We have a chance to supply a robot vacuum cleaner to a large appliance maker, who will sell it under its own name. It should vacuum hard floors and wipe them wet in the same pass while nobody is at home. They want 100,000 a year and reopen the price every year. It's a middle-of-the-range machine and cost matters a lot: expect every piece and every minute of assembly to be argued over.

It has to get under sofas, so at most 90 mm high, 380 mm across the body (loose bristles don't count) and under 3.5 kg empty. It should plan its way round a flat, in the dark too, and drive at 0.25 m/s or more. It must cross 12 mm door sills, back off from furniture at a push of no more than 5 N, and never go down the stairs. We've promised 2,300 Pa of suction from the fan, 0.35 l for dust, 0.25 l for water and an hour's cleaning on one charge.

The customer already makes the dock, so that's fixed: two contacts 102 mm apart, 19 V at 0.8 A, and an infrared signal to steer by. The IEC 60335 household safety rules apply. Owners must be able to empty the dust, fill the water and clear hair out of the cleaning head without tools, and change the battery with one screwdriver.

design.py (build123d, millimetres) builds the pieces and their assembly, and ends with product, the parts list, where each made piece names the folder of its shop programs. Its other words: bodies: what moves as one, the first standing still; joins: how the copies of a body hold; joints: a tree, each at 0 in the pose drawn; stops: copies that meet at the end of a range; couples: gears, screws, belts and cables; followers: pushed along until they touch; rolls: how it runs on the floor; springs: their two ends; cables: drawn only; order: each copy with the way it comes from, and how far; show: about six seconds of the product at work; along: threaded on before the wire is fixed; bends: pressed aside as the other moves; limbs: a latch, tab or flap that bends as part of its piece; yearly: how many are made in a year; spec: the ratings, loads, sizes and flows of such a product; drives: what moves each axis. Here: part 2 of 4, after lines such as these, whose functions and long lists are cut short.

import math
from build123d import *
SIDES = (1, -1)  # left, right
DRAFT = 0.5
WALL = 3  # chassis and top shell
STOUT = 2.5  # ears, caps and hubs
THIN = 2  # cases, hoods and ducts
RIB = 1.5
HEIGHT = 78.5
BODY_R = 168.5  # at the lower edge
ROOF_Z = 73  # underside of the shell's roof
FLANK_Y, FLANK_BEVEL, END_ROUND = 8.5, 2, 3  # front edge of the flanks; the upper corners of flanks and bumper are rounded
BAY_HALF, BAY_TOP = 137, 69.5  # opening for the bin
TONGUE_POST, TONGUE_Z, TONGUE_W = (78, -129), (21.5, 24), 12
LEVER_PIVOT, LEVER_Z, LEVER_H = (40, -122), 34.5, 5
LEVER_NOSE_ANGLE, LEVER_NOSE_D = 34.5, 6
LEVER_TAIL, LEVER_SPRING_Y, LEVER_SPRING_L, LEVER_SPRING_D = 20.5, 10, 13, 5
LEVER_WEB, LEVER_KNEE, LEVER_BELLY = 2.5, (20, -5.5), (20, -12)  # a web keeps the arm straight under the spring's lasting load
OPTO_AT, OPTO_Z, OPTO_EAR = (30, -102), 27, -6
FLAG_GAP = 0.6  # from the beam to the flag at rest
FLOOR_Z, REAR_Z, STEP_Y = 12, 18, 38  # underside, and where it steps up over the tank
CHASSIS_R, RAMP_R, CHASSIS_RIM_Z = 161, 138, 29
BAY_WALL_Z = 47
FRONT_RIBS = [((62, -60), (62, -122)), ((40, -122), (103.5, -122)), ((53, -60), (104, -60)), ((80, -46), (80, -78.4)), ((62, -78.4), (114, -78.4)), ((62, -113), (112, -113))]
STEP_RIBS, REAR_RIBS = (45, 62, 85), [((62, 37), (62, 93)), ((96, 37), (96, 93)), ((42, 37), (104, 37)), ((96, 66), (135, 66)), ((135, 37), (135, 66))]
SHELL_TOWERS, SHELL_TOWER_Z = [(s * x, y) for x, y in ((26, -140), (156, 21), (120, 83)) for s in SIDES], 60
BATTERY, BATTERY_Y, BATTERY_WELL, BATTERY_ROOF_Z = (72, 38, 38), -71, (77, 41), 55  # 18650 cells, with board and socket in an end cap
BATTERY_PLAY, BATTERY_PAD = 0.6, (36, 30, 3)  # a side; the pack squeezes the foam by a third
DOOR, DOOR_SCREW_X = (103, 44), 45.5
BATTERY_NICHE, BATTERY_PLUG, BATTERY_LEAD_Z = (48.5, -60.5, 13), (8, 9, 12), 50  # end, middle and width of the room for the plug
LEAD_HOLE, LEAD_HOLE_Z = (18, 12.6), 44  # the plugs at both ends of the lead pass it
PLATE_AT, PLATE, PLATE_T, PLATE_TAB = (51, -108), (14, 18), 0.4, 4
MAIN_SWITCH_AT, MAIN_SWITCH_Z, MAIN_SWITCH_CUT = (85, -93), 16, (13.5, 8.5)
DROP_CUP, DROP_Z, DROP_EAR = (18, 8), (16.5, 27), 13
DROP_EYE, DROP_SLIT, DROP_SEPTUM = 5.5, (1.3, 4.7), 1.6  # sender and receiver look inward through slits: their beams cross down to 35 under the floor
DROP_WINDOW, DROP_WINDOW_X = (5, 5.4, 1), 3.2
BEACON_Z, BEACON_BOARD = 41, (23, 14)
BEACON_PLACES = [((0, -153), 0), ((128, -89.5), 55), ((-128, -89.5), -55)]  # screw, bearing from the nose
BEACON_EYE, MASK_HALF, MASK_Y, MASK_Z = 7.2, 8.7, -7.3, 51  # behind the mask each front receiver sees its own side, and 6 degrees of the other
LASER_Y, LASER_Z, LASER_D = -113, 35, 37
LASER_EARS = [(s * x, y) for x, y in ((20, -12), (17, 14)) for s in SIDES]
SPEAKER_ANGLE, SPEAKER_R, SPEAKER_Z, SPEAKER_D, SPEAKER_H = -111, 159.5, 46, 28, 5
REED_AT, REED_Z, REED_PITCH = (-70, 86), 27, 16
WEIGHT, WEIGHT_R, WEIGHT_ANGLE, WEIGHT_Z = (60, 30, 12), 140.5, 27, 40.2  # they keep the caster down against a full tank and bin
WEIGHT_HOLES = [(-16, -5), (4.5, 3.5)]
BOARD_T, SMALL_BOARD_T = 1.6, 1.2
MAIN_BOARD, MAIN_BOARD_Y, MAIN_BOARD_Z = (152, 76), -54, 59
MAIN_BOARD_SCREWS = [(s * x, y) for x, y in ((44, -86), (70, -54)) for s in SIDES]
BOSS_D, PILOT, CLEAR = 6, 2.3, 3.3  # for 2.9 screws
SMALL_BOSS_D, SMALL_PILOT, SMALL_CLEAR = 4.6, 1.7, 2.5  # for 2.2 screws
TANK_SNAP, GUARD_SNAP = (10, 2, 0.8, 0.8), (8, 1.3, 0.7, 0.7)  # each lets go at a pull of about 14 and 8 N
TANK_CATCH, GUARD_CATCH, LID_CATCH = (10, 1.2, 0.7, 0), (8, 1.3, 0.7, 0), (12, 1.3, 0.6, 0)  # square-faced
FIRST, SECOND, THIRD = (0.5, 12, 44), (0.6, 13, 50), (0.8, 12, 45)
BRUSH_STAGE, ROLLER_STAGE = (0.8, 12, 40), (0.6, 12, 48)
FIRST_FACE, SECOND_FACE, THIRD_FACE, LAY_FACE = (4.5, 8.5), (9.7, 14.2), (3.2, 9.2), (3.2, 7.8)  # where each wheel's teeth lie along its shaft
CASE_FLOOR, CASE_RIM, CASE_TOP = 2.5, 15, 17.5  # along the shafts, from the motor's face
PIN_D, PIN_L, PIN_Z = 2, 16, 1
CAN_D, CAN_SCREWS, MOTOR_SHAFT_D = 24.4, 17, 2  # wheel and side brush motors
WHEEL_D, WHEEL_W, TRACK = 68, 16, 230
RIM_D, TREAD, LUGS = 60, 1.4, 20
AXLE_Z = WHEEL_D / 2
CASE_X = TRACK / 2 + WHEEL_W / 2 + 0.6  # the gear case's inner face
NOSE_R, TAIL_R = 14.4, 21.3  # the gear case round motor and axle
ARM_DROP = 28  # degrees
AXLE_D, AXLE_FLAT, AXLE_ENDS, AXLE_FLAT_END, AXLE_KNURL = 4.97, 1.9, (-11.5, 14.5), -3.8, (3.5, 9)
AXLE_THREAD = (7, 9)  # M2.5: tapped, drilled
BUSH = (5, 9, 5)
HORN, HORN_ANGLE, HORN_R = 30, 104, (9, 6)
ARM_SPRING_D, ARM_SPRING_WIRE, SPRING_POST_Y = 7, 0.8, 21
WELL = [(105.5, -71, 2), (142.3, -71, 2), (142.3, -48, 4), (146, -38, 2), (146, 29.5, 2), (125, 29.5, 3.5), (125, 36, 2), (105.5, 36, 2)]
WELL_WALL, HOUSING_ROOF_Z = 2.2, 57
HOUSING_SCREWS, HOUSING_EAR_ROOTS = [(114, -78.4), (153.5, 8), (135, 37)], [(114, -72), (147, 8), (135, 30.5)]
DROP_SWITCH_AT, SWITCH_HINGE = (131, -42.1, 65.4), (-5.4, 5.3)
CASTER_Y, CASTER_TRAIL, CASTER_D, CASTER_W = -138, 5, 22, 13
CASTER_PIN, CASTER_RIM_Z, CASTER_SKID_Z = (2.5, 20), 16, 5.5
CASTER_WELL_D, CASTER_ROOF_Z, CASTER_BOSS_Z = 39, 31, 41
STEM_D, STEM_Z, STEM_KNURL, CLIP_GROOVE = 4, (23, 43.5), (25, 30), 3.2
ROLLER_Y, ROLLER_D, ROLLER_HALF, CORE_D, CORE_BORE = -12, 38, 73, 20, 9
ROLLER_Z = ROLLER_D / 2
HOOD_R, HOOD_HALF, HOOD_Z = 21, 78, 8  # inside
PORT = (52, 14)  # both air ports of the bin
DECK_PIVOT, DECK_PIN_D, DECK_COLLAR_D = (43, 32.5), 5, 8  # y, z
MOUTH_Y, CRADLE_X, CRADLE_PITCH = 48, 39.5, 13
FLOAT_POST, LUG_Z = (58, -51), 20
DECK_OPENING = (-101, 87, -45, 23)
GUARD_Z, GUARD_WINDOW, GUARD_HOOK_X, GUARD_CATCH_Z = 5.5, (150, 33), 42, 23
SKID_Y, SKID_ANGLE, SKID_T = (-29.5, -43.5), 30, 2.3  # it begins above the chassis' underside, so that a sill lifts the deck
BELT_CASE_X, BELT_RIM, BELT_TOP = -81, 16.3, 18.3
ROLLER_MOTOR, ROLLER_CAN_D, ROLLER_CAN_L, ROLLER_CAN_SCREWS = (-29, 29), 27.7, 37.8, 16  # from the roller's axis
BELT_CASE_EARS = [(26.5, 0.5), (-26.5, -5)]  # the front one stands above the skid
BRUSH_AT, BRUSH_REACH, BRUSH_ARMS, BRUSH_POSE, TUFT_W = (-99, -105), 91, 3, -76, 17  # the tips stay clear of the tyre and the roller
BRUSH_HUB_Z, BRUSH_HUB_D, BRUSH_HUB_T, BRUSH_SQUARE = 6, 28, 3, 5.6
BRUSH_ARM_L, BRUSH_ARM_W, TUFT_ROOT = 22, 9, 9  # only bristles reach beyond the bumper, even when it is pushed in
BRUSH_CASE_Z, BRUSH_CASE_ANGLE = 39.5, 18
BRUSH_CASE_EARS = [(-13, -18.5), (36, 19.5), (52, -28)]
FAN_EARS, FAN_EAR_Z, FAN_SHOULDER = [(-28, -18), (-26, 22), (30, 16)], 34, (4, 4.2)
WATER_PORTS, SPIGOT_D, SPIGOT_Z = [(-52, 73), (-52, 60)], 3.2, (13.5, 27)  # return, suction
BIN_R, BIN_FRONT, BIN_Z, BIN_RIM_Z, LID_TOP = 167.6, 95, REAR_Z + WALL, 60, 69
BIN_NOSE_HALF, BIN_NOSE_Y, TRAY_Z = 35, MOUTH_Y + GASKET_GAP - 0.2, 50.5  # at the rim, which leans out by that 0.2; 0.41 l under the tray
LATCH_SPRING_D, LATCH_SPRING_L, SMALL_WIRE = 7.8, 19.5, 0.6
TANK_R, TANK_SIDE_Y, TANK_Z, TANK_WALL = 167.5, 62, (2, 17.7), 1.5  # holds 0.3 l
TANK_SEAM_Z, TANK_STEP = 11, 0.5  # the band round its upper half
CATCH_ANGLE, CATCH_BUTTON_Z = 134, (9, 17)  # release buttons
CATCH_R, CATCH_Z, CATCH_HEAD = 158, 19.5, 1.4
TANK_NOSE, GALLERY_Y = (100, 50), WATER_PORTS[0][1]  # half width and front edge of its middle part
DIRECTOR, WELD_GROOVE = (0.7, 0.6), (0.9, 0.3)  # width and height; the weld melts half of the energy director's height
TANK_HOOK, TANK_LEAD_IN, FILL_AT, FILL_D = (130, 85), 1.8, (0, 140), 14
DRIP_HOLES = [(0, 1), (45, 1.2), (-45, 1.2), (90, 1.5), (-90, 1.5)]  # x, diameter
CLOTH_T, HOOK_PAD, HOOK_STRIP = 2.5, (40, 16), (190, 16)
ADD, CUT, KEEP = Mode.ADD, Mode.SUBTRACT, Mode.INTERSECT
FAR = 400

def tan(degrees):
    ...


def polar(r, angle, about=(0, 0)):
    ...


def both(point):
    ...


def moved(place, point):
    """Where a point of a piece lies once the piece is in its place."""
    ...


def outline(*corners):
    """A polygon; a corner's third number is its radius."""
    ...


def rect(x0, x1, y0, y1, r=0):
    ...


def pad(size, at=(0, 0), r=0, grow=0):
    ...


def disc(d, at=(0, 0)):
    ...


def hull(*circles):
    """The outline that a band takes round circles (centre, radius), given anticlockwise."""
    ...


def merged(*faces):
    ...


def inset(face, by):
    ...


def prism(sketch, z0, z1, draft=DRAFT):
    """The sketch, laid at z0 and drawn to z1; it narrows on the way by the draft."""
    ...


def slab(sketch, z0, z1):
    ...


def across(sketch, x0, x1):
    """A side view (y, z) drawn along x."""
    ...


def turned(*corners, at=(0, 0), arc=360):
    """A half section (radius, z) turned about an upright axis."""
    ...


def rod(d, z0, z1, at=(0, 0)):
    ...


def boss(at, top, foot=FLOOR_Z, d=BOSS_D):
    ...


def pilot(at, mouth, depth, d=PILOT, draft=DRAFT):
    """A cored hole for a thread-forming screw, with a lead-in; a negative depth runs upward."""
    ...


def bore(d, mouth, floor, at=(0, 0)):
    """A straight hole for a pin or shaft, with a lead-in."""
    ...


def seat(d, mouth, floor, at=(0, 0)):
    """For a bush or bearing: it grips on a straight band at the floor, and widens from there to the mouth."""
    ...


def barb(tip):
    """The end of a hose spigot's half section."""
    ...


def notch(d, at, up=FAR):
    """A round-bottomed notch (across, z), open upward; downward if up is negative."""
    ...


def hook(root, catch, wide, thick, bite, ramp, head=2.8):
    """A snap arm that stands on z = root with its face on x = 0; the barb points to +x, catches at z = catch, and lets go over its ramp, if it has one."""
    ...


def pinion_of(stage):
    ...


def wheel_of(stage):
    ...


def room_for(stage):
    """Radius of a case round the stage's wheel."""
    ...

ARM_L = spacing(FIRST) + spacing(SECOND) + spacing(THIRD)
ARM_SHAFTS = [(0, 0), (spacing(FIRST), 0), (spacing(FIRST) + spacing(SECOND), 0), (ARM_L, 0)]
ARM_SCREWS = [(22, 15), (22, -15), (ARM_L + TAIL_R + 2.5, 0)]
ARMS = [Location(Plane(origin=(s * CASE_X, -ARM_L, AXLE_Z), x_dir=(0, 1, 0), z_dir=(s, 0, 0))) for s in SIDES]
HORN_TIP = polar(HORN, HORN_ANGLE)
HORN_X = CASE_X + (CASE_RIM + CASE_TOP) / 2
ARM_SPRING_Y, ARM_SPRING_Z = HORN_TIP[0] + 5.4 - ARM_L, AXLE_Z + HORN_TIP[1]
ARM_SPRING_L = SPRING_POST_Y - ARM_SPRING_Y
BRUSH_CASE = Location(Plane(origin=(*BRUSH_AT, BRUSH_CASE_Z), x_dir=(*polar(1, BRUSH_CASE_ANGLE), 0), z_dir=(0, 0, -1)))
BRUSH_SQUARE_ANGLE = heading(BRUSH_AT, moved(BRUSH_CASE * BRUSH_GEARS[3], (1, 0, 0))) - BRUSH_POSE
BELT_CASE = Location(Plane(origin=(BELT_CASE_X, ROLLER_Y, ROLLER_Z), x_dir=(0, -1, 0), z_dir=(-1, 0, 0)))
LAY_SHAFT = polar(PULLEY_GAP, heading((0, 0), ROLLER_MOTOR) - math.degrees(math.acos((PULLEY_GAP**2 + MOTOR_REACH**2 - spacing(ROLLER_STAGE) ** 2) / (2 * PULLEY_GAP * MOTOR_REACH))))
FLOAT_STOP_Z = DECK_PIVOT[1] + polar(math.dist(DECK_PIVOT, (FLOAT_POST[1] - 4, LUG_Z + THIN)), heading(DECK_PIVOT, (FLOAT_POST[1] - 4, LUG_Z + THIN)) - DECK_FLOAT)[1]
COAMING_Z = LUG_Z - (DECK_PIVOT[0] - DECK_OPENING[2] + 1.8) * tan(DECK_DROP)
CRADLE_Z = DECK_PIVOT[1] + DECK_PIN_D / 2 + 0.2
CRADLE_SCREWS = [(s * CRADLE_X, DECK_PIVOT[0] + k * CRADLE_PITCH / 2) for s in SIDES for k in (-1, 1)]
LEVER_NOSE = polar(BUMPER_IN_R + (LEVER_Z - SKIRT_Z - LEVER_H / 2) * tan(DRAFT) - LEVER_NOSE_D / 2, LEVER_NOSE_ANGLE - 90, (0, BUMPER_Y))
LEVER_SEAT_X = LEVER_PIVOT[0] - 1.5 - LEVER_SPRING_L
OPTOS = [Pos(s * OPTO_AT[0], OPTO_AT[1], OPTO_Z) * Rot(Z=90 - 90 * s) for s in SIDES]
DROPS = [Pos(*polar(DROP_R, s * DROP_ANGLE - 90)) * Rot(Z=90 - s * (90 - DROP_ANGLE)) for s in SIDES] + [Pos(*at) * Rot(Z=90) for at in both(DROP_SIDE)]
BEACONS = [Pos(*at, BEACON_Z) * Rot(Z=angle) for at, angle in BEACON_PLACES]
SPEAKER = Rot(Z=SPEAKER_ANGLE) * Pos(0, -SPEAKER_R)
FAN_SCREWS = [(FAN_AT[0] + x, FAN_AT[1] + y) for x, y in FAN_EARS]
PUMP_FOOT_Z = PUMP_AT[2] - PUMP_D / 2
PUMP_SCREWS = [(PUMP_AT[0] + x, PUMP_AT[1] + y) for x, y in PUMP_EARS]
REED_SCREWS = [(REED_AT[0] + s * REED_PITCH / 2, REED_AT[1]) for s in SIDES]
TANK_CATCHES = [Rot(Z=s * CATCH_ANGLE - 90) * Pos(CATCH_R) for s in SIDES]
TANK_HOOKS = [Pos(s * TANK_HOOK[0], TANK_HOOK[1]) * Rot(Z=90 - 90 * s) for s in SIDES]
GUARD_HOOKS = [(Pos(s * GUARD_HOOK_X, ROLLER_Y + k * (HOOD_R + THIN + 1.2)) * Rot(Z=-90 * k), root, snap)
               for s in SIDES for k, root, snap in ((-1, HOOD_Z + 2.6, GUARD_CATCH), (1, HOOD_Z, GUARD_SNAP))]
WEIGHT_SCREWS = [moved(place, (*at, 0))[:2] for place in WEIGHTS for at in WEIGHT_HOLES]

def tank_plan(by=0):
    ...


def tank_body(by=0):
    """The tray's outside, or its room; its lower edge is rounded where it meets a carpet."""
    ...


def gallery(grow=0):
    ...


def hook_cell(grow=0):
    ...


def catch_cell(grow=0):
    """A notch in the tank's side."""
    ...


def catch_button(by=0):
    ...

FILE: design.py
def weld_seam(wide):
    """Along the middle of every wall that keeps the water in."""
    wet = lambda by: tank_plan(1.2 + by) - [gallery(0.6 + by), *[place * hook_cell(0.6 + by) for place in TANK_HOOKS], *[place * catch_cell(0.6 + by) for place in TANK_CATCHES]]
    return wet(-wide / 2) - wet(wide / 2)


def make_tank():
    """Its walls carry an energy director, drawn as moulded: its tip melts and fills the groove of the top."""
    floor, rim, (low, high), half = TANK_Z[0] + TANK_WALL, TANK_Z[1] - TANK_WALL, CATCH_BUTTON_Z, TANK_SNAP[0] / 2
    tip = REAR_Z + WALL + TANK_SNAP[3] + 2.8
    pointed = across(outline((-half, 0), (half, 0), (half, tip - TANK_LEAD_IN), (half - TANK_LEAD_IN, tip), (TANK_LEAD_IN - half, tip), (-half, tip - TANK_LEAD_IN)), -6, 6)
    with BuildPart() as tank:
        add(tank_body())
        add(tank_body(TANK_WALL), mode=CUT)
        walls = [gallery(1.2), *[place * hook_cell(1.2) for place in TANK_HOOKS]]  # drip gallery and dry cells
        walls += [pad((1.2, 50), (x, 105)) for x in (-75, -25, 25, 75)]  # baffles
        add([prism(wall, rim, floor, -DRAFT) for wall in walls] + [place * prism(catch_cell(1.2), rim, floor, -DRAFT) & tank_body(TANK_WALL / 2) for place in TANK_CATCHES])
        add([prism(gallery(), rim, floor), *[place * prism(hook_cell(), rim, floor) for place in TANK_HOOKS], *[place * prism(catch_cell(), rim, floor) for place in TANK_CATCHES]], mode=CUT)
        add([rod(d, 0, floor, (x, GALLERY_Y)) for x, d in DRIP_HOLES], mode=CUT)
        add([place * slab(rect(-0.21, 1.5, -5.2, 5.2), 0, floor) for place in TANK_HOOKS] + [place * slab(rect(-0.19, 13, -5.2, 5.2), 0, floor) for place in TANK_CATCHES], mode=CUT)
        add([place * (hook(floor, REAR_Z + WALL, *TANK_SNAP) & pointed) for place in TANK_HOOKS])  # they find their slots first, and guide the tank home
        shoulders = [slab(rect(-3, 3, s * 3.6, s * 6), high, HEIGHT) for s in SIDES]
        catch = hook(floor, CATCH_Z, *TANK_CATCH, CATCH_HEAD) - shoulders + (prism(catch_button(), low, high) - prism(catch_button(1.3), low, high))
        add([place * catch for place in TANK_CATCHES])  # behind the water's weight; the buttons are pinched to free them
        add(prism(weld_seam(DIRECTOR[0]), rim, rim + DIRECTOR[1], 27))
    return tank.part


def make_tank_top():
    rim = TANK_Z[1] - TANK_WALL
    with BuildPart() as top:
        add(slab(tank_plan(), rim, TANK_Z[1]))
        lip = tank_plan(TANK_WALL + TANK_STEP + 0.15) - tank_plan(TANK_WALL + TANK_STEP + 1.3) - [place * catch_cell(1.4) for place in TANK_CATCHES]
        add(slab(lip, rim - 1.5, rim))  # locates the weld
        add(slab(weld_seam(WELD_GROOVE[0]), rim, rim + WELD_GROOVE[1]), mode=CUT)  # traps the melt
        add(prism(disc(10.8, WATER_PORTS[1]) - disc(8, WATER_PORTS[1]), rim, TANK_Z[0] + TANK_WALL + 1))  # dip tube
        add([rod(6.6, rim, TANK_Z[1], at) for at in WATER_PORTS] + [rod(FILL_D, 0, TANK_Z[1], FILL_AT)], mode=CUT)
        add([place * slab(hook_cell(-0.5), 0, TANK_Z[1]) for place in TANK_HOOKS] + [place * slab(catch_cell(-0.5), 0, TANK_Z[1]) for place in TANK_CATCHES], mode=CUT)
        add([slab(disc(9, at), TANK_Z[1] - 0.5, TANK_Z[1]) for at in WATER_PORTS], mode=CUT)
    return top.part


def make_port_valve():
    """A sleeve that seals on the spigot. Its floor is slit with a knife and opens under the pump's pressure; the slit is drawn open"""
    with BuildPart() as valve:
        add(turned((SPIGOT_D / 2 - 0.15, 0.8), (4.4, 0.8), (4.4, 0), (3.4, 0), (3.4, -1), (3.8, -1.3), (3, -2.8), (3, -4.8), (0, -4.8), (0, -4), (SPIGOT_D / 2 - 0.15, -4)))
        add(slab(pad((2.6, 1)), -5, -3), mode=CUT)
    return valve.part


def make_fill_plug():
    r = FILL_D / 2 + 0.15
    with BuildPart() as plug:
        add(turned((0.5, 1.5), (r + 3, 1.5), (r + 3, 0), (r, 0), (r, -TANK_WALL), (r + 0.5, -TANK_WALL - 0.6), (r - 0.5, -4.5), (r - 2, -4.5), (r - 2, 0), (0.5, 0)))  # vented
        add(slab(rect(r, r + 12, -4, 4, 2), 0, 1.5))
    return plug.part


def make_mop_cloth():
    """Thicker than its gap: the tank presses its pile on the floor with about 4 N."""
    with BuildPart() as cloth:
        add(slab(tank_plan(3.5), 0, CLOTH_T))
    return cloth.part


# ---------------------------------------------------------------- side brush
def make_brush_hub():
    top, shoulder = BRUSH_HUB_Z + BRUSH_HUB_T, FLOOR_Z - 0.7
    with BuildPart() as hub:
        with BuildSketch(Plane.XY.offset(BRUSH_HUB_Z)):
            Circle(BRUSH_HUB_D / 2)
            with PolarLocations(BRUSH_ARM_L / 2, BRUSH_ARMS):
                RectangleRounded(BRUSH_ARM_L, BRUSH_ARM_W, 2)
        extrude(amount=BRUSH_HUB_T)
        add(prism(disc(11.5), top, shoulder, 3))
        with BuildSketch(Plane.XY.offset(top)):  # grooves for the tufts
            with PolarLocations((TUFT_ROOT + BRUSH_ARM_L) / 2, BRUSH_ARMS):
                Rectangle(BRUSH_ARM_L - TUFT_ROOT, 3.3)
        extrude(amount=-1.5, mode=CUT)
        add([Rot(Z=BRUSH_SQUARE_ANGLE) * slab(pad((BRUSH_SQUARE + 0.15,) * 2), BRUSH_HUB_Z + 1.5, shoulder), rod(SMALL_CLEAR, 0, top)], mode=CUT)  # the square takes the torque off the screw
    return hub.part


def make_tuft():
    """Nylon bristles that droop to the floor and fan out."""
    root = BRUSH_HUB_Z + BRUSH_HUB_T - 1.5
    with BuildPart() as tuft:
        with BuildSketch(Plane.XZ):
            with BuildLine():
                for lift in (0, 1.5):
                    Line((TUFT_ROOT, root + lift), (BRUSH_ARM_L, root + lift))
                    Spline((BRUSH_ARM_L, root + lift), (55, 2.6 + lift), (BRUSH_REACH + 2, lift * 0.7), tangents=[(1, 0), (1, 0)])
                Line((TUFT_ROOT, root), (TUFT_ROOT, root + 1.5))
                Line((BRUSH_REACH + 2, 0), (BRUSH_REACH + 2, 1.05))
            make_face()
        extrude(amount=TUFT_W, both=True)
        ends = [polar(BRUSH_REACH - 3 * (k % 2), math.degrees(TUFT_W / BRUSH_REACH) * (k / 12 - 0.5)) for k in range(13)]
        edge = [(TUFT_ROOT, 1.6), (BRUSH_ARM_L, 1.6), (50, 2.6, 60), (73, 3.6, 40)]
        add(slab(outline(*[(p[0], -p[1], *p[2:]) for p in edge], *ends, *edge[::-1]), -1, 20), mode=KEEP)
    return tuft.part


def well_plan(grow=0, side=1):
    return inset(outline(*[(side * x, y, r) for x, y, r in WELL]), -grow)


def under_chassis(t):
    """All that lies below the chassis, grown by t: 0 gives its underside, WALL its upper side."""
    thin = t * 0.6
    towers = [(at, SHELL_TOWER_Z - WALL, 6.4) for at in SHELL_TOWERS] + [(at, MAIN_BOARD_Z - 9, PILOT + 0.2) for at in MAIN_BOARD_SCREWS]
    rooms = [
        across(outline((STEP_Y - t - 0.5, 0), (STEP_Y - t, REAR_Z + t), (FAR, REAR_Z + t), (FAR, 0)), -FAR, FAR),  # over the tank
        prism(pad(BATTERY_WELL, (0, BATTERY_Y), 1 + t * 0.8, t * 0.8), BATTERY_ROOF_Z + t, 1, -DRAFT),
        prism(pad((20, BATTERY_NICHE[2]), (BATTERY_NICHE[0] - 10, BATTERY_NICHE[1]), 1 + t * 0.7, t * 0.7), BATTERY_ROOF_Z + t, 1, -DRAFT),
        prism(pad(DOOR, (0, BATTERY_Y), 3 + t * 0.6, 0.2 + t * 0.6), FLOOR_Z + THIN + t, 1, -DRAFT),
        prism(disc(CASTER_WELL_D + 1.6 * t, (0, CASTER_Y)), CASTER_ROOF_Z + t, 1, -1),
        prism(pad(MAIN_SWITCH_CUT, MAIN_SWITCH_AT, 2 + t, 5 + t), MAIN_SWITCH_Z + thin, 1, -2),
        *[prism(disc(d + 2 * thin, at), top + t, 1, -1) for at, top, d in towers],
    ]
    return turned((0, -20), (0, FLOOR_Z + t), (RAMP_R, FLOOR_Z + t), (CHASSIS_R, REAR_Z + t), (FAR, REAR_Z + t), (FAR, -20)).fuse(*rooms).clean()


def chassis_plan():
    flanks = disc(2 * (BODY_R - WALL - 0.4)) & rect(-FAR, FAR, FLANK_Y + 3, BIN_FRONT - 0.7)
    return merged(disc(2 * CHASSIS_R), flanks) - disc(270, (0, 260))


def hook_slot(grow=0):
    return rect(-3.4 - grow, 0.05 + grow, -5.4 - grow, 5.4 + grow)


def make_chassis():
    floor, rear, half_port = FLOOR_Z + WALL, REAR_Z + WALL, PORT[0] / 2
    x0, x1, y0, y1 = DECK_OPENING
    large = [(at, AXLE_Z) for p in HOUSING_SCREWS for at in both(p)] + [(at, CRADLE_Z) for at in CRADLE_SCREWS] + [(at, FAN_EAR_Z - 1.5) for at in FAN_SCREWS]
    large += [(at, PUMP_FOOT_Z) for at in PUMP_SCREWS] + [(at, FLOAT_STOP_Z) for at in both(FLOAT_POST)] + [(at, LEVER_Z + LEVER_H / 2 + 0.3) for at in both(LEVER_PIVOT)]
    large += [(at, WEIGHT_Z) for at in WEIGHT_SCREWS]
    small = [(moved(p, (DROP_EAR, 0, 0))[:2], DROP_Z[1] - THIN) for p in DROPS] + [(moved(p, (OPTO_EAR, 0, 0))[:2], OPTO_Z) for p in OPTOS] + [(at, BEACON_Z) for at, _ in BEACON_PLACES]
    small += [((x, LASER_Y + y), LASER_Z) for x, y in LASER_EARS] + [(at, REED_Z) for at in REED_SCREWS] + [(moved(BRUSH_CASE, (*p, 0))[:2], BRUSH_CASE_Z - CASE_TOP) for p in BRUSH_CASE_EARS]
    with BuildPart() as chassis:
        add(slab(chassis_plan(), FLOOR_Z, SHELL_TOWER_Z) & under_chassis(WALL))
        # front rim, coaming round the roller, walls of the bin's bay and of the wheel wells
        rim = turned((CHASSIS_R - 2.2, FLOOR_Z), (CHASSIS_R, FLOOR_Z), (CHASSIS_R, rear), (CHASSIS_R - 0.15, CHASSIS_RIM_Z), (CHASSIS_R - 2, CHASSIS_RIM_Z)) - across(outline((-2.5, 0), (-3, 50), (FAR, 50), (FAR, 0)), -FAR, FAR)
        gaps = [prism(pad((TONGUE_W + 5, 60), at), rear, 40, -2) for at in both(TONGUE_POST)] + [prism(disc(42, BRUSH_AT), rear, 40, -2)]
        add(rim.cut(*gaps))
        add(prism(outline((1 - WELL[0][0], y0 - 1.8), (x1 + 1.8, y0 - 1.8, 4), (x1 + 1.8, y1 + 1.8, 4), (1 - WELL[0][0], y1 + 1.8)), COAMING_Z, FLOOR_Z, -DRAFT))
        side, front = BIN_NOSE_HALF + 0.7, BIN_FRONT - 0.9
        bay = [outline(*[(s * c[0], *c[1:]) for c in ((side, 57), (side + 1.6, 57), (side + 1.6, front - 1.6, 2), (BAY_HALF - 3, front - 1.6), (BAY_HALF - 3, front), (side, front, 3.6))]) for s in SIDES]
        add([prism(wall, BAY_WALL_Z, REAR_Z, -DRAFT) for wall in bay])
        add([prism(well_plan(WELL_WALL, s), AXLE_Z, FLOOR_Z, -DRAFT) for s in SIDES])
        ribs = [(ends, rear - 0.5) for ends in FRONT_RIBS + [((x, y1 + 1), (x, STEP_Y)) for x in STEP_RIBS]] + [(ends, rear + 5.5) for ends in REAR_RIBS]
        ribs += [(sorted(ends), AXLE_Z - 2) for ends in zip(HOUSING_SCREWS, HOUSING_EAR_ROOTS)]
        add([prism(rect(s * (WELL[1][0] + 1), s * 150, WELL[1][1], -61), CHASSIS_RIM_Z, FLOOR_Z, -DRAFT) & rod(2 * CHASSIS_R - 1, 0, AXLE_Z) for s in SIDES])  # where well and rim meet
        add([prism(rect(s * a[0] - s * RIB / 2, s * b[0] + s * RIB / 2, min(a[1], b[1]) - RIB / 2, max(a[1], b[1]) + RIB / 2), top, FLOOR_Z, -DRAFT) for (a, b), top in ribs for s in SIDES])
        # bosses
        add([boss(at, top) for at, top in large] + [boss(at, top, d=SMALL_BOSS_D) for at, top in small])
        for place in BEACONS:  # tied to the rim, with a fence that clocks the board
            add([place * prism(rect(-1.6, 1.6, -4.45, 0), 0, FLOOR_Z - BEACON_Z, -DRAFT), place * slab(rect(-1.6, 1.6, -4.45, BEACON_OUTLINE[2] - 0.05), 0, SMALL_BOARD_T)])
        mask = merged(rect(-MASK_HALF, MASK_HALF, MASK_Y, MASK_Y + RIB), rect(-RIB / 2, RIB / 2, MASK_Y, BEACON_OUTLINE[2] - 0.2))
        add(BEACONS[0] * prism(mask, MASK_Z - BEACON_Z, FLOOR_Z - BEACON_Z, -DRAFT))  # mask and vane part the views of the docking receivers
        for place in OPTOS:  # cheeks that clock the switch
            add([place * prism(rect(OPTO_EAR, -3.1, -3.8, 3.8), 0, FLOOR_Z - OPTO_Z, -DRAFT), *[place * slab(rect(-4.6, -3.1, s * 2.7, s * 3.8), 0, 2) for s in SIDES]])
        add([boss(at, MAIN_BOARD_Z, MAIN_BOARD_Z - 9, BOSS_D - 0.2) for at in MAIN_BOARD_SCREWS])
        add([boss((x, BATTERY_Y), 24) for x, _ in both((DOOR_SCREW_X, 0))] + [boss((0, CASTER_Y), CASTER_BOSS_Z, CASTER_ROOF_Z, STEM_D + 4.4)])
        add([rod(BOSS_D, FLOOR_Z, TONGUE_Z[1] + 0.3, at) for at in both(TONGUE_POST)])
        shoulders = [(at, TONGUE_Z[0]) for at in both(TONGUE_POST)] + [(at, LEVER_Z - LEVER_H / 2) for at in both(LEVER_PIVOT)]
        add([prism(merged(pad((11, 1.4), at), pad((1.4, 9), at)), top, FLOOR_Z, -DRAFT) for at, top in shoulders])
        gussets = [(at, FAN_EAR_Z - 1.5) for at in FAN_SCREWS] + [(at, LEVER_Z - LEVER_H / 2 - 1) for at in WEIGHT_SCREWS]
        add([prism(merged(pad((9, 1.4), at), pad((1.4, 9), at)), top, FLOOR_Z, -DRAFT) for at, top in gussets])
        # seats of the bumper springs, cradles of the deck, holder of the speaker, hose spigots
        seat_y = LEVER_PIVOT[1] + LEVER_SPRING_Y
        for s in SIDES:
            cup = outline(*[(s * (LEVER_SEAT_X + x), seat_y + y) for x, y in ((-1.6, -4.2), (3, -4.2), (3, -2.8), (0, -2.8), (0, 2.8), (3, 2.8), (3, 4.2), (-1.6, 4.2))])
            add([prism(cup, LEVER_Z + 3, FLOOR_Z, -DRAFT), prism(pad((3, 1.4), (s * (LEVER_SEAT_X + 1.5), seat_y)), LEVER_Z - LEVER_SPRING_D / 2, FLOOR_Z, -DRAFT)])
            add(prism(pad((3, CRADLE_PITCH), (s * CRADLE_X, DECK_PIVOT[0])), CRADLE_Z, FLOOR_Z, -DRAFT))
        add(SPEAKER * prism(rect(-SPEAKER_D / 2 - 1.8, SPEAKER_D / 2 + 1.8, -1.6, SPEAKER_H + 1.6), SPEAKER_Z, REAR_Z, -DRAFT))
        add([SPEAKER * prism(rect(a, b, -0.2, SPEAKER_H + 0.2), SPEAKER_Z, rear) for a, b in ((-SPEAKER_D / 2 - 0.2, -0.8), (0.8, SPEAKER_D / 2 + 0.2))], mode=CUT)
        add(SPEAKER * prism(rect(-1.5, 1.5, -0.2, SPEAKER_H + 0.2), SPEAKER_Z, SPEAKER_Z - SPEAKER_D / 2), mode=CUT)
        add(SPEAKER * (Plane.XZ * slab(notch(SPEAKER_D - 5, (0, SPEAKER_Z), 5), -SPEAKER_H - 3, 3)), mode=CUT)
        add(under_chassis(0), mode=CUT)
        guides = [((RIB, 2.6), (s * 22, BATTERY_Y + k * (BATTERY[1] / 2 + BATTERY_PLAY + 1.3))) for s in SIDES for k in (-1, 1)]
        guides += [((3.6, RIB), (s * (BATTERY[0] / 2 + BATTERY_PLAY + 1.8), BATTERY_Y - y)) for s in SIDES for y in (0, 10)]
        add([prism(pad(size, at), BATTERY_ROOF_Z, floor + 6, 0.3) for size, at in guides])  # they centre the pack
        add([turned((0, SPIGOT_Z[0]), (SPIGOT_D / 2 - 0.3, SPIGOT_Z[0]), (SPIGOT_D / 2, SPIGOT_Z[0] + 0.8), (SPIGOT_D / 2 + 0.1, REAR_Z + 1), *barb(SPIGOT_Z[1]), at=at) for at in WATER_PORTS])
        # openings
        holes = [prism(rect(x0, x1, y0, y1, 2.5), COAMING_Z, 10), prism(rect(-half_port - 4, half_port + 4, y1 - 5, MOUTH_Y + 2, 1), rear + 1, 10)]
        for s, arm in zip(SIDES, ARMS):
            holes += [prism(well_plan(0, s), AXLE_Z, 10) - slab(rect(s * 100, s * (CASE_X - 1), -80, -43), 0, floor + 0.2)]
            holes += [across(notch(2 * NOSE_R + 0.1, (-ARM_L, AXLE_Z), 3), s * 102, s * 107), across(notch(7.3, (-ARM_L, AXLE_Z), 3), s * 141, s * 146)]
            holes += [across(notch(DECK_PIN_D + 0.3, (DECK_PIVOT[0], DECK_PIVOT[1] + 0.15), 4), s * (CRADLE_X - 3), s * (CRADLE_X + 3))]
            holes += [slab(pad((PLATE_TAB + 0.4, 1.1), (s * PLATE_AT[0], PLATE_AT[1] + k * (PLATE[1] / 2 - 0.3))), 10, floor) for k in (-1, 1)]
        holes += [place * slab(pad(DROP_CUP, r=1.5, grow=0.15), 10, DROP_Z[1]) for place in DROPS]
        holes += [place * cutter for place in TANK_HOOKS for cutter in (slab(hook_slot(), 10, rear), prism(hook_slot(TANK_LEAD_IN), REAR_Z, REAR_Z + TANK_LEAD_IN, 45))]  # with a funnel below
        holes += [place * slab(rect(-3, end, -4.4, 4.4), z, rear) for place in TANK_CATCHES for end, z in ((0.05, 10), (1.2, CATCH_Z))]  # the catches' heads stay under the bin
        holes += [slab(pad(MAIN_SWITCH_CUT, MAIN_SWITCH_AT), 10, 25), prism(pad(LEAD_HOLE, BATTERY_NICHE[:2], 1.5), BATTERY_ROOF_Z + WALL, LEAD_HOLE_Z, 1), rod(13, 10, BRUSH_CASE_Z - CASE_TOP, BRUSH_AT)]
        holes += [rod(CLEAR, SHELL_TOWER_Z - 3, SHELL_TOWER_Z, at) for at in SHELL_TOWERS] + [bore(STEM_D + 0.15, CASTER_ROOF_Z, CASTER_BOSS_Z, (0, CASTER_Y))]
        holes += [rod(1.4, SPIGOT_Z[0], SPIGOT_Z[1], at) for at in WATER_PORTS]
        add(holes, mode=CUT)
        add([pilot(at, top, min(top - 21, 12)) for at, top in large] + [pilot(at, top, min(top - 14.5, 8), SMALL_PILOT) for at, top in small], mode=CUT)
        add([pilot(at, MAIN_BOARD_Z, 9.5) for at in MAIN_BOARD_SCREWS] + [pilot(at, TONGUE_Z[1] + 0.3, 7.1) for at in both(TONGUE_POST)], mode=CUT)
        add([pilot((x, BATTERY_Y), FLOOR_Z + THIN, -8.4) for x, _ in both((DOOR_SCREW_X, 0))], mode=CUT)
    return chassis.part


def make_battery_door():
    top = FLOOR_Z + THIN
    with BuildPart() as door:
        with BuildSketch(Plane.XY.offset(FLOOR_Z)):
            RectangleRounded(*DOOR, 3)
        extrude(amount=THIN)
        add(prism(pad(BATTERY_WELL, r=2, grow=-0.3) - pad(BATTERY_WELL, r=1, grow=-1.5) + pad((1.2, BATTERY_WELL[1] - 2)) + pad((BATTERY_WELL[0] - 2, 1.2)), top, top + 1))  # ribs under the pack
        with Locations(*[(x, 0, top) for x, _ in both((DOOR_SCREW_X, 0))]):
            Hole(CLEAR / 2)
    return door.part


def make_battery_pad():
    with BuildPart() as cushion:
        with BuildSketch():
            RectangleRounded(*BATTERY_PAD[:2], 3)
        extrude(amount=BATTERY_PAD[2])
    return cushion.part


def make_counterweight():
    """The same on both sides, turned over."""
    with BuildPart() as weight:
        Box(*WEIGHT)
        with Locations(*WEIGHT_HOLES):
            Hole(CLEAR / 2)
    return weight.part

def charging_plate(folded):
    """Its two tabs pass through the floor and are folded over; PLATE_T brass, bent at one thickness."""
    t, half, top = PLATE_T, PLATE[1] / 2, WALL + PLATE_T
    tab = 2.4
    if folded:
        side = [(0, -t), (half, -t, 2 * t), (half, top, 2 * t), (half - 2 * t - tab, top), (half - 2 * t - tab, WALL), (half - t, WALL, t), (half - t, 0, t), (0, 0)]
    else:
        high = WALL - t + 1.5 * t * math.pi / 2 + tab
        side = [(0, -t), (half, -t, 2 * t), (half, high), (half - t, high), (half - t, 0, t), (0, 0)]
    with BuildPart() as plate:
        add(across(outline(*side), -PLATE_TAB / 2, PLATE_TAB / 2))
        add(slab(rect(-PLATE[0] / 2, PLATE[0] / 2, 0, half - 1.6), -t, 0))
        mirror(about=Plane.XZ)
        fillet([e for e in plate.edges().filter_by(Axis.Z) if abs(e.center().X) > PLATE_TAB], 1.5)
    return plate.part


def make_charging_plate():
    return charging_plate(True)


def make_drop_cover():
    """Black, with a chamber each for sender and receiver; the wall between them runs from the board down between the two windows."""
    (low, high), (length, wide), sill = DROP_Z, DROP_CUP, DROP_Z[0] + DROP_WINDOW[2] + 1.2
    with BuildPart() as cover:
        add(prism(pad(DROP_CUP, r=1.5), high - THIN, low))
        add(slab(merged(pad(DROP_CUP, r=1.5), rect(0, DROP_EAR + 3, -3, 3, 2)), high - THIN, high))
        for s in SIDES:
            add(prism(rect(s * DROP_SEPTUM / 2, s * (length / 2 - 1.1), 1.1 - wide / 2, wide / 2 - 1.1, 0.5), high, sill), mode=CUT)
            add(slab(rect(s * DROP_SLIT[0], s * DROP_SLIT[1], -1.8, 1.8), low, sill), mode=CUT)
            add(slab(pad(DROP_WINDOW[:2], (s * DROP_WINDOW_X, 0), 0.8, 0.1), low, low + DROP_WINDOW[2]), mode=CUT)
        with Locations((DROP_EAR, 0, high)):
            Hole(SMALL_CLEAR / 2)
    return cover.part


def make_drop_window():
    with BuildPart() as glass:
        with BuildSketch():
            RectangleRounded(*DROP_WINDOW[:2], 1)
        extrude(amount=DROP_WINDOW[2])
    return glass.part


def make_bumper_lever():
    """The same on both sides, turned over."""
    nose = (LEVER_NOSE[0] - LEVER_PIVOT[0], LEVER_NOSE[1] - LEVER_PIVOT[1])
    flag = OPTO_AT[0] + FLAG_GAP - LEVER_PIVOT[0]
    with BuildPart() as lever:
        with BuildSketch(mode=Mode.PRIVATE) as plan:
            Circle(BOSS_D / 2 + 2.4)
            add([hull(((0, 0), 2), (nose, 1.6)), disc(LEVER_NOSE_D, nose), rect(-1.5, 1.5, 0, LEVER_TAIL + 0.7), rect(flag, 0, LEVER_TAIL - 0.7, LEVER_TAIL + 0.7)])
            add([disc(BOSS_D + 0.35), disc(LEVER_NOSE_D - 3.4, nose)], mode=CUT)
        with BuildSketch(mode=Mode.PRIVATE) as web:
            add(outline((0, LEVER_TAIL), (0, -BOSS_D / 2 - 2), (*LEVER_BELLY, 10), nose, LEVER_KNEE))
            add([disc(BOSS_D + 2), disc(LEVER_NOSE_D - 1, nose)], mode=CUT)
        add([prism(sketch, 0, s * high / 2) for sketch, high in ((plan.sketch, LEVER_H), (web.sketch, LEVER_WEB)) for s in SIDES])
        add(across(disc(LEVER_SPRING_D - 1.6, (LEVER_SPRING_Y, 0)), -4, 0))  # peg for the spring
    return lever.part


def coil(d, wire, length):
    with BuildPart() as spring:
        with BuildSketch():
            Circle(d / 2)
            Circle(d / 2 - wire, mode=CUT)
        extrude(amount=length)
    return spring.part


def make_lever_spring():
    return coil(LEVER_SPRING_D, SMALL_WIRE, LEVER_SPRING_L)


def make_arm_spring():
    return coil(ARM_SPRING_D, ARM_SPRING_WIRE, ARM_SPRING_L)


def make_latch_spring():
    return coil(LATCH_SPRING_D, SMALL_WIRE, LATCH_SPRING_L)


# ---------------------------------------------------------------- gears
def make_motor_pinion():
    with BuildPart() as pinion:
        add(slab(pinion_of(FIRST), 3.8, 9))
        add(bore(MOTOR_SHAFT_D - 0.07, 3.8, 9), mode=CUT)  # pressed on the shaft's knurl
    return pinion.part


def dish(stage, hub_d):
    """The sunk web of a gear, between hub and rim."""
    return disc(stage[0] * (stage[2] - 3.2) - 3.6) - disc(hub_d)


def dishes(stage, hub_d):
    return [prism(dish(stage, hub_d), face, face + s * 1.8, 2) for s, face in zip(SIDES, THIRD_FACE)]


def make_first_gear():
    low, high = FIRST_FACE
    with BuildPart() as cluster:
        add([slab(wheel_of(FIRST), low, high), slab(pinion_of(SECOND), high, CASE_RIM - 0.4), rod(5, CASE_FLOOR + 0.2, CASE_RIM - 0.2)])
        add([prism(dish(FIRST, 5), low, high - THIN, 2), bore(PIN_D + 0.1, CASE_FLOOR + 0.2, CASE_RIM)], mode=CUT)
    return cluster.part


def make_second_gear():
    low, high = SECOND_FACE
    with BuildPart() as cluster:
        add([slab(pinion_of(THIRD), CASE_FLOOR + 0.4, low), slab(wheel_of(SECOND), low, high), rod(6, CASE_FLOOR + 0.2, CASE_RIM - 0.2)])
        add([prism(dish(SECOND, 6), high, low + THIN, 2), bore(PIN_D + 0.1, CASE_FLOOR + 0.2, CASE_RIM)], mode=CUT)
    return cluster.part


def make_axle_gear():
    with BuildPart() as wheel:
        add([slab(wheel_of(THIRD), *THIRD_FACE), rod(10, CASE_FLOOR + 0.2, CASE_RIM - BUSH[2] - 0.2)])
        add([*dishes(THIRD, 10), bore(AXLE_D - 0.04, CASE_FLOOR + 0.2, CASE_RIM)], mode=CUT)
    return wheel.part


def make_brush_gear():
    shoulder, end = BRUSH_CASE_Z - FLOOR_Z + 0.7, BRUSH_CASE_Z - BRUSH_HUB_Z - 1.5
    with BuildPart() as wheel:
        add([slab(wheel_of(BRUSH_STAGE), *THIRD_FACE), rod(7.8, 0.3, THIRD_FACE[0])])
        add(dishes(BRUSH_STAGE, 9.6), mode=CUT)
        add([rod(9.6, CASE_FLOOR + 0.2, THIRD_FACE[0]), prism(disc(9.6), THIRD_FACE[1], CASE_RIM), prism(disc(8.1), CASE_RIM, shoulder), slab(pad((BRUSH_SQUARE,) * 2, r=0.4), shoulder, end)])
        add([prism(disc(4.6), 0.3, end - 9, 1), pilot((0, 0), end, 7, SMALL_PILOT)], mode=CUT)
    return wheel.part


# ---------------------------------------------------------------- wheel module
def arm_plan(by=0):
    return hull((ARM_SHAFTS[0], NOSE_R - by), (ARM_SHAFTS[3], TAIL_R - by))


def motor_holes(boss_d, pitch, d=2.8):
    return [rod(boss_d + 0.1, -1, CASE_FLOOR)] + [rod(d, -1, CASE_FLOOR, (0, s * pitch / 2)) for s in SIDES]


def make_gear_case():
    """The swing arm: it turns on the sleeve round the motor. The same piece serves both sides."""
    axle, sleeve, (_, bush_d, bush_l) = ARM_SHAFTS[3], WELL[0][0] - WELL_WALL - 1.5 - CASE_X, BUSH
    with BuildPart() as case:
        add(prism(arm_plan(), 0, CASE_RIM, 0.7))
        add(prism(arm_plan(THIN - 0.15), CASE_RIM, CASE_FLOOR, 0.7), mode=CUT)
        add([prism(disc(SMALL_BOSS_D, at), CASE_RIM, 0, -DRAFT) for at in ARM_SCREWS[:2]] + [prism(rect(ARM_L + TAIL_R - 1, ARM_SCREWS[2][0] + 2.4, -2.3, 2.3, 1.5), 0, CASE_RIM)])
        add(prism(disc(2 * NOSE_R) - disc(CAN_D + 0.3), 0, sleeve, 0.7))
        add(prism(rect(NOSE_R - 1.5, NOSE_R + 2, -1.6, 1.6), 0, WELL[0][0] + 0.3 - CASE_X))  # bears on the well's wall
        add(prism(disc(bush_d + 4, axle), 0, CASE_FLOOR - bush_l - 1))
        add([*motor_holes(6.4, CAN_SCREWS), seat(bush_d - 0.06, CASE_FLOOR, CASE_FLOOR - bush_l, axle), rod(6, -5, 0, axle)], mode=CUT)
        add([rod(PIN_D - 0.03, PIN_Z, CASE_FLOOR, at) for at in ARM_SHAFTS[1:3]] + [pilot(at, CASE_RIM, 11, SMALL_PILOT) for at in ARM_SCREWS], mode=CUT)
    return case.part


def make_left_gear_cover():
    axle, (_, bush_d, bush_l) = ARM_SHAFTS[3], BUSH
    wall = WELL[1][0] - CASE_X
    with BuildPart() as cover:
        with BuildSketch(Plane.XY.offset(CASE_RIM)):
            add([arm_plan(), disc(6, ARM_SCREWS[2]), hull(((0, 0), HORN_R[0]), (HORN_TIP, HORN_R[1]))])
            add([disc(SMALL_CLEAR, at) for at in ARM_SCREWS] + [disc(2, (HORN_TIP[0] + 3.2, HORN_TIP[1]))], mode=CUT)  # the last is the spring's eye
        extrude(amount=CASE_TOP - CASE_RIM)
        add([rod(11, CASE_TOP, wall - 0.3), rod(7, CASE_TOP, wall + WELL_WALL), *[rod(5, CASE_TOP, CASE_TOP + 0.8, at) for at in ARM_SHAFTS[1:3]]])  # trunnion, pin bosses
        add([prism(disc(bush_d + 4, axle), CASE_RIM, CASE_RIM - bush_l), prism(disc(3.5, (HORN_TIP[0] - 1.5, HORN_TIP[1])), CASE_RIM, 5.5)])  # bush seat, finger for the drop switch
        add(slab(arm_plan(THIN + 0.25) & rect(-NOSE_R, -4, -20, 20) - arm_plan(THIN + 1.5), CASE_RIM - 1.5, CASE_RIM))  # spigot
        add([seat(bush_d - 0.06, CASE_RIM - bush_l, CASE_RIM, axle), rod(3.6, CASE_TOP - 0.5, wall + WELL_WALL)], mode=CUT)
        add([bore(PIN_D + 0.04, CASE_RIM, PIN_Z + PIN_L + 0.2, at) for at in ARM_SHAFTS[1:3]], mode=CUT)
    return cover.part


def make_right_gear_cover():
    return mirror(make_left_gear_cover(), Plane.XZ)


def make_axle():
    low, high = AXLE_ENDS
    tapped, drilled = (low + depth for depth in AXLE_THREAD)
    with BuildPart() as axle:
        with Locations((0, 0, low)):
            Cylinder(AXLE_D / 2, high - low, align=(Align.CENTER, Align.CENTER, Align.MIN))
        chamfer(axle.edges().filter_by(GeomType.CIRCLE), 0.3)
        add([slab(rect(s * AXLE_FLAT, s * 5, -5, 5), low, AXLE_FLAT_END) for s in SIDES], mode=CUT)  # these key the wheel; the gear sits on a knurl
        add(turned((0, low), (1.25, low), (1.25, tapped), (1.025, tapped), (1.025, drilled), (0, drilled + 0.6)), mode=CUT)  # M2.5
    return axle.part


def wheel_mid():
    return TRACK / 2 - CASE_X


def tyre_keys():
    return [slab(Rot(Z=30 * k) * rect(RIM_D / 2 - 1, RIM_D / 2 + 1, -2.5, 2.5), wheel_mid() - 1.2, wheel_mid() + 1.2) for k in range(12)]


def make_wheel_hub():
    mid, r, web = wheel_mid(), RIM_D / 2, AXLE_ENDS[0]
    a, b = mid - WHEEL_W / 2, mid + WHEEL_W / 2
    with BuildPart() as hub:
        add(turned((0, web - THIN), (r - 2.1, web - THIN), (r - 2, a), (r - 0.1, a), (r, mid), (r - 0.1, b), (r - 1.9, b), (r - 2.1, web), (0, web)))
        add([prism(disc(9.6), web, AXLE_FLAT_END - 0.1), *[prism(Rot(Z=45 * k) * rect(4, r - 1.5, -0.65, 0.65), web, web + 6) for k in range(8)]])  # boss and spokes
        add(tyre_keys())
        add([slab(disc(AXLE_D + 0.08) & pad((2 * AXLE_FLAT + 0.08, 10)), web, 0), rod(2.8, a, web)], mode=CUT)
    return hub.part


def make_tyre():
    mid, r = wheel_mid(), RIM_D / 2
    a, b, base = mid - WHEEL_W / 2, mid + WHEEL_W / 2, WHEEL_D / 2 - TREAD
    with BuildPart() as tyre:
        add(turned((r - 0.1, a), (base - 0.3, a), (base, mid), (base - 0.3, b), (r - 0.1, b), (r, mid)))
        lug = [Rot(Z=-5.5) * turned((base - 1, mid), (WHEEL_D / 2, mid), (WHEEL_D / 2 - 0.15, end - way * 0.8), (WHEEL_D / 2 - 0.9, end), (base - 1, end), arc=11) for end, way in ((a, -1), (b, 1))]
        add([Rot(Z=180 * k / LUGS) * lug[k % 2] for k in range(2 * LUGS)])  # two staggered rows
        add(tyre_keys(), mode=CUT)
    return tyre.part


def housing_body(by=0):
    """The wheel housing's outside, or its room."""
    plan, roof = well_plan(WELL_WALL - by), HOUSING_ROOF_Z + THIN - min(by, THIN)
    hood = across(disc(WHEEL_D + 7.4 - 2 * by, (0, AXLE_Z)), 0, FAR) & prism(plan & rect(0, WELL[5][0] + 1.6 - by, -FAR, FAR), AXLE_Z, ROOF_Z)
    return prism(plan, AXLE_Z, roof).fuse(hood).clean()


def make_left_wheel_housing():
    top, (sx, sy, _) = HOUSING_ROOF_Z + THIN, DROP_SWITCH_AT
    lean = HORN_ANGLE - ARM_DROP - math.degrees(math.acos((HORN_R[0] - HORN_R[1]) / HORN))
    stop = (HORN_R[0] - (top - AXLE_Z) * math.sin(math.radians(lean))) / math.cos(math.radians(lean)) - ARM_L  # where the horn meets the roof
    with BuildPart() as housing:
        add(housing_body())
        add([slab(hull((at, 3.6), (root, 4)), AXLE_Z, AXLE_Z + STOUT) for at, root in zip(HOUSING_SCREWS, HOUSING_EAR_ROOTS)])
        add(housing_body(WELL_WALL), mode=CUT)
        add([rod(CLEAR, AXLE_Z, AXLE_Z + STOUT, at) for at in HOUSING_SCREWS], mode=CUT)
        add([across(notch(2 * NOSE_R + 0.1, (-ARM_L, AXLE_Z), -3), 102, 107), across(notch(7.3, (-ARM_L, AXLE_Z), -3), 141, 146)], mode=CUT)
        add(slab(merged(rect(sx - 3.4, WELL[1][0] - 0.5, WELL[0][1] + 0.5, sy - 5.4), rect(HORN_X - 1.8, WELL[1][0] - 0.5, sy - 8, stop)), HOUSING_ROOF_Z, top), mode=CUT)  # window for the horn
        add(slab(pad((12, 2), (CASE_X + 9.5, 0)), AXLE_Z + TAIL_R, HOUSING_ROOF_Z))  # the arm's upper stop
        add(prism(rect(HORN_X - 1.3, HORN_X + 1.3, SPRING_POST_Y, SPRING_POST_Y + 8), top, ARM_SPRING_Z + 4))
        add(across(notch(1.6, (SPRING_POST_Y + 3.4, ARM_SPRING_Z + 0.4), 5), HORN_X - 2, HORN_X + 2), mode=CUT)  # takes the spring's hook
        for s in SIDES:  # pocket of the drop switch
            add(prism(outline(*[(sx + s * x, sy + y) for x, y in ((2.95, -3.5), (4.4, -3.5), (4.4, 3), (1.2, 3), (1.2, 1.55), (2.95, 1.55))]), top, top + 11))
    return housing.part


def make_right_wheel_housing():
    return mirror(make_left_wheel_housing(), Plane.YZ)


def make_caster_fork():
    top, axle, leg = CASTER_ROOF_Z - 4, CASTER_D / 2, CASTER_W / 2 + 0.4
    with BuildPart() as fork:
        add(turned((0, top), (17.6, top, 2.5), (18, CASTER_RIM_Z), (16.6, CASTER_RIM_Z), (16.2, top - STOUT, 1), (0, top - STOUT)))
        side = outline((-15.5, CASTER_RIM_Z), (-4.5, CASTER_SKID_Z, 3), (CASTER_TRAIL + 4, CASTER_SKID_Z + 1, 3), (CASTER_TRAIL + 6, top - 1), (-16, top - 1))  # its ramp lifts the nose over a threshold
        add([across(side, s * (leg - 1), s * (leg + 5)) & prism(pad((3.1, 40), (s * (leg + 1.4), 0)), top - 1, 0) & prism(disc(34.4), top - 1, 0) for s in SIDES])
        add(prism(disc(STEM_D + 5), top, CASTER_ROOF_Z))
        add([bore(STEM_D - 0.06, top - STOUT, CASTER_ROOF_Z), across(disc(CASTER_PIN[0] - 0.07, (CASTER_TRAIL, axle)), -12, 12)], mode=CUT)
    return fork.part


def make_caster_wheel():
    r, half = CASTER_D / 2, CASTER_W / 2
    with BuildPart() as wheel:
        with BuildSketch(Plane.XZ):
            with BuildLine():
                ThreePointArc((r - 1.8, -half), (r, 0), (r - 1.8, half))
                Polyline((r - 1.8, half), (r - 3.4, half), (r - 3.6, 1), (3.3, 1), (3.1, half), (1.33, half), (1.33, -half), (3.1, -half), (3.3, -1), (r - 3.6, -1), (r - 3.4, -half), (r - 1.8, -half))
            make_face()
        revolve(axis=Axis.Z)
    return wheel.part


def stem_section(groove):
    r, (low, high), z = STEM_D / 2, STEM_Z, CASTER_BOSS_Z + 0.2
    neck = [(r, z), (CLIP_GROOVE / 2, z), (CLIP_GROOVE / 2, z + 0.65), (r, z + 0.65)] if groove else []
    return [(0, low), (3.2, low), (3.5, low + 0.3), (3.5, low + 1.5), (r, low + 1.5), *neck, (r, high - 0.4), (r - 0.4, high), (0, high)]


def make_caster_stem():
    with BuildPart() as stem:
        add(turned(*stem_section(True)))  # knurled where the fork sits
    return stem.part


# ---------------------------------------------------------------- roller deck
def deck_body(t):
    """Hood and duct, grown by t from their inside."""
    r, top = HOOD_R + t, DECK_PIVOT[1] + PORT[1] / 2 + t
    hood = across(notch(2 * r, (ROLLER_Y, ROLLER_Z), HOOD_Z - ROLLER_Z), -FAR, FAR) & prism(pad((2 * (HOOD_HALF + t) + 0.4, 80), (0, ROLLER_Y)), HOOD_Z, 60)
    duct = prism(rect(-PORT[0] / 2 - 0.3 - t, PORT[0] / 2 + 0.3 + t, ROLLER_Y, MOUTH_Y + 0.2 + THIN - t), HOOD_Z, top)
    return hood.fuse(duct).clean()


def under_duct():
    foot = DECK_PIVOT[1] - PORT[1] / 2 - THIN
    return across(outline((14, 0), (14, HOOD_Z), (MOUTH_Y - 5, foot), (FAR, foot), (FAR, 0)), -PORT[0] / 2 - 4, PORT[0] / 2 + 4)


def float_lug(side):
    x, y = side * FLOAT_POST[0], FLOAT_POST[1]
    return rect(x - 6.5, x + 6.5, y - 4, ROLLER_Y - HOOD_R - 1)


def under_skid(t):
    """Side view of all that lies under the guard's skid, raised by t."""
    foot, nose = SKID_Y
    return outline((foot + 5, GUARD_Z + t - 5 * tan(SKID_ANGLE)), (nose, GUARD_Z + t + (foot - nose) * tan(SKID_ANGLE)), (nose, 0), (foot + 5, 0))


def pivot_web(side):
    """It takes a blow from the pivot into the duct's wall."""
    y, root, collar, r = DECK_PIVOT[0], side * (PORT[0] / 2 + 1), side * (CRADLE_X - 5), DECK_COLLAR_D / 2
    return outline((root, y - 3 * r), (collar, y - r), (collar, y + r), (root, y + r))


def ear_holes():
    return [BELT_CASE * pilot(at, 0, 7.6) for at in BELT_CASE_EARS]


def make_deck():
    motor = moved(BELT_CASE, (*ROLLER_MOTOR, 0))[1:]
    with BuildPart() as deck:
        add(deck_body(THIN))
        add([slab(float_lug(s) - pad((BOSS_D + 1, 14), (s * FLOAT_POST[0], FLOAT_POST[1] - 1.5), 3), LUG_Z, LUG_Z + THIN) for s in SIDES])
        for y, z in BELT_CASE_EARS:  # bosses of the belt case
            sides = notch(BOSS_D, (ROLLER_Y - y, ROLLER_Z + z), HOOD_Z - ROLLER_Z - z), rect(ROLLER_Y - y, ROLLER_Y - math.copysign(HOOD_R + 1, y), HOOD_Z, ROLLER_Z + z)
            add([across(side, BELT_CASE_X, 0) & prism(rect(-FAR, BELT_CASE_X + 9.5, -FAR, FAR), HOOD_Z, HEIGHT) for side in sides])
        add([place * prism(rect(0.1, 2.4, -5, 5), HOOD_Z, GUARD_CATCH_Z) for place, *_ in GUARD_HOOKS])  # ledges for the guard
        add(prism(rect(-53, -50.5, ROLLER_Y + 14, motor[0] + 3), HOOD_Z, motor[1] - 6.6) - across(disc(ROLLER_CAN_D + 0.1, motor), -60, -40))  # carries the motor
        add([across(disc(DECK_PIN_D, DECK_PIVOT), s * (PORT[0] / 2 + 1), s * (CRADLE_X + 2.5)) for s in SIDES])
        add([across(disc(DECK_COLLAR_D, DECK_PIVOT), s * (CRADLE_X - 5.1), s * (CRADLE_X - 3.5)) for s in SIDES])  # collars, between the caps
        add([slab(pivot_web(s), DECK_PIVOT[1] - THIN / 2, DECK_PIVOT[1] + THIN / 2) for s in SIDES])
        add([deck_body(0), under_duct(), across(under_skid(SKID_T), -FAR, FAR), *ear_holes()], mode=CUT)
        add([across(notch(22.1, (ROLLER_Y, ROLLER_Z), -12), -HOOD_HALF - 4, -HOOD_HALF + 1), across(notch(11.2, (ROLLER_Y, ROLLER_Z), -12), HOOD_HALF - 1, HOOD_HALF + 4)], mode=CUT)
    return deck.part


def ramp(grow=0):
    """Side view of the duct's floor."""
    top = DECK_PIVOT[1] - PORT[1] / 2
    return [(5.5 + grow * 1.2, HOOD_Z - grow * 1.25), (MOUTH_Y - 6 + grow * 0.3, top - grow), (MOUTH_Y, top - grow)]


def make_guard():
    """It is pulled down at its rear edge, and tips out of the square catches at the front."""
    half, reach, end = PORT[0] / 2 - 0.1, HOOD_R + 6, HOOD_HALF + 6
    skid = (under_skid(SKID_T) - under_skid(0)) & rect(-FAR, SKID_Y[0], 0, FAR)
    with BuildPart() as guard:
        with BuildSketch(Plane.XY.offset(GUARD_Z)):
            add(outline((BELT_CASE_X + 0.4, SKID_Y[0]), (end, SKID_Y[0]), (end, ROLLER_Y + reach, 2), (BELT_CASE_X + 0.4, ROLLER_Y + reach, 2)))
            add([pad(GUARD_WINDOW, (0, ROLLER_Y), 1), rect(0.3 - half, half - 0.3, ramp(THIN)[0][0], FAR)], mode=CUT)
        extrude(amount=HOOD_Z - GUARD_Z)
        add(across(skid, BELT_CASE_X - BELT_TOP, end))  # it runs on in front of the belt case
        add(across(outline(*ramp(), *ramp(THIN)[::-1]), -FAR, FAR) & prism(pad((2 * half, FAR)), HOOD_Z - STOUT, DECK_PIVOT[1], 0.7))
        add([place * prism(rect(-0.24, 1.6, -4.3, 4.3), GUARD_Z, root + THIN, 0.7) for place, root, _ in GUARD_HOOKS], mode=CUT)
        add([place * hook(root, GUARD_CATCH_Z, *snap) for place, root, snap in GUARD_HOOKS])
    return guard.part


def make_guard_lip():
    with BuildPart() as lip:
        with BuildSketch():
            RectangleRounded(GUARD_WINDOW[0] - 3, HOOD_Z - 0.5, 0.5)
        extrude(amount=1)
    return lip.part


def make_pivot_cap():
    with BuildPart() as cap:
        with BuildSketch():
            SlotCenterToCenter(CRADLE_PITCH, BOSS_D + 0.6, rotation=90)
            with GridLocations(1, CRADLE_PITCH, 1, 2):
                Circle(CLEAR / 2, mode=CUT)
        extrude(amount=STOUT)
    return cap.part


def belt_plan(by=0):
    return hull(((0, 0), 13.5 - by), (LAY_SHAFT, room_for(ROLLER_STAGE) + THIN - by), (ROLLER_MOTOR, 14.5 - by))


def belt_screws():
    """On the wall: beside the roller, under the motor, beside the lay shaft."""
    return [polar(15.6, 25), polar(16.6, 250, ROLLER_MOTOR), polar(room_for(ROLLER_STAGE) + THIN + 2.1, 40, LAY_SHAFT)]
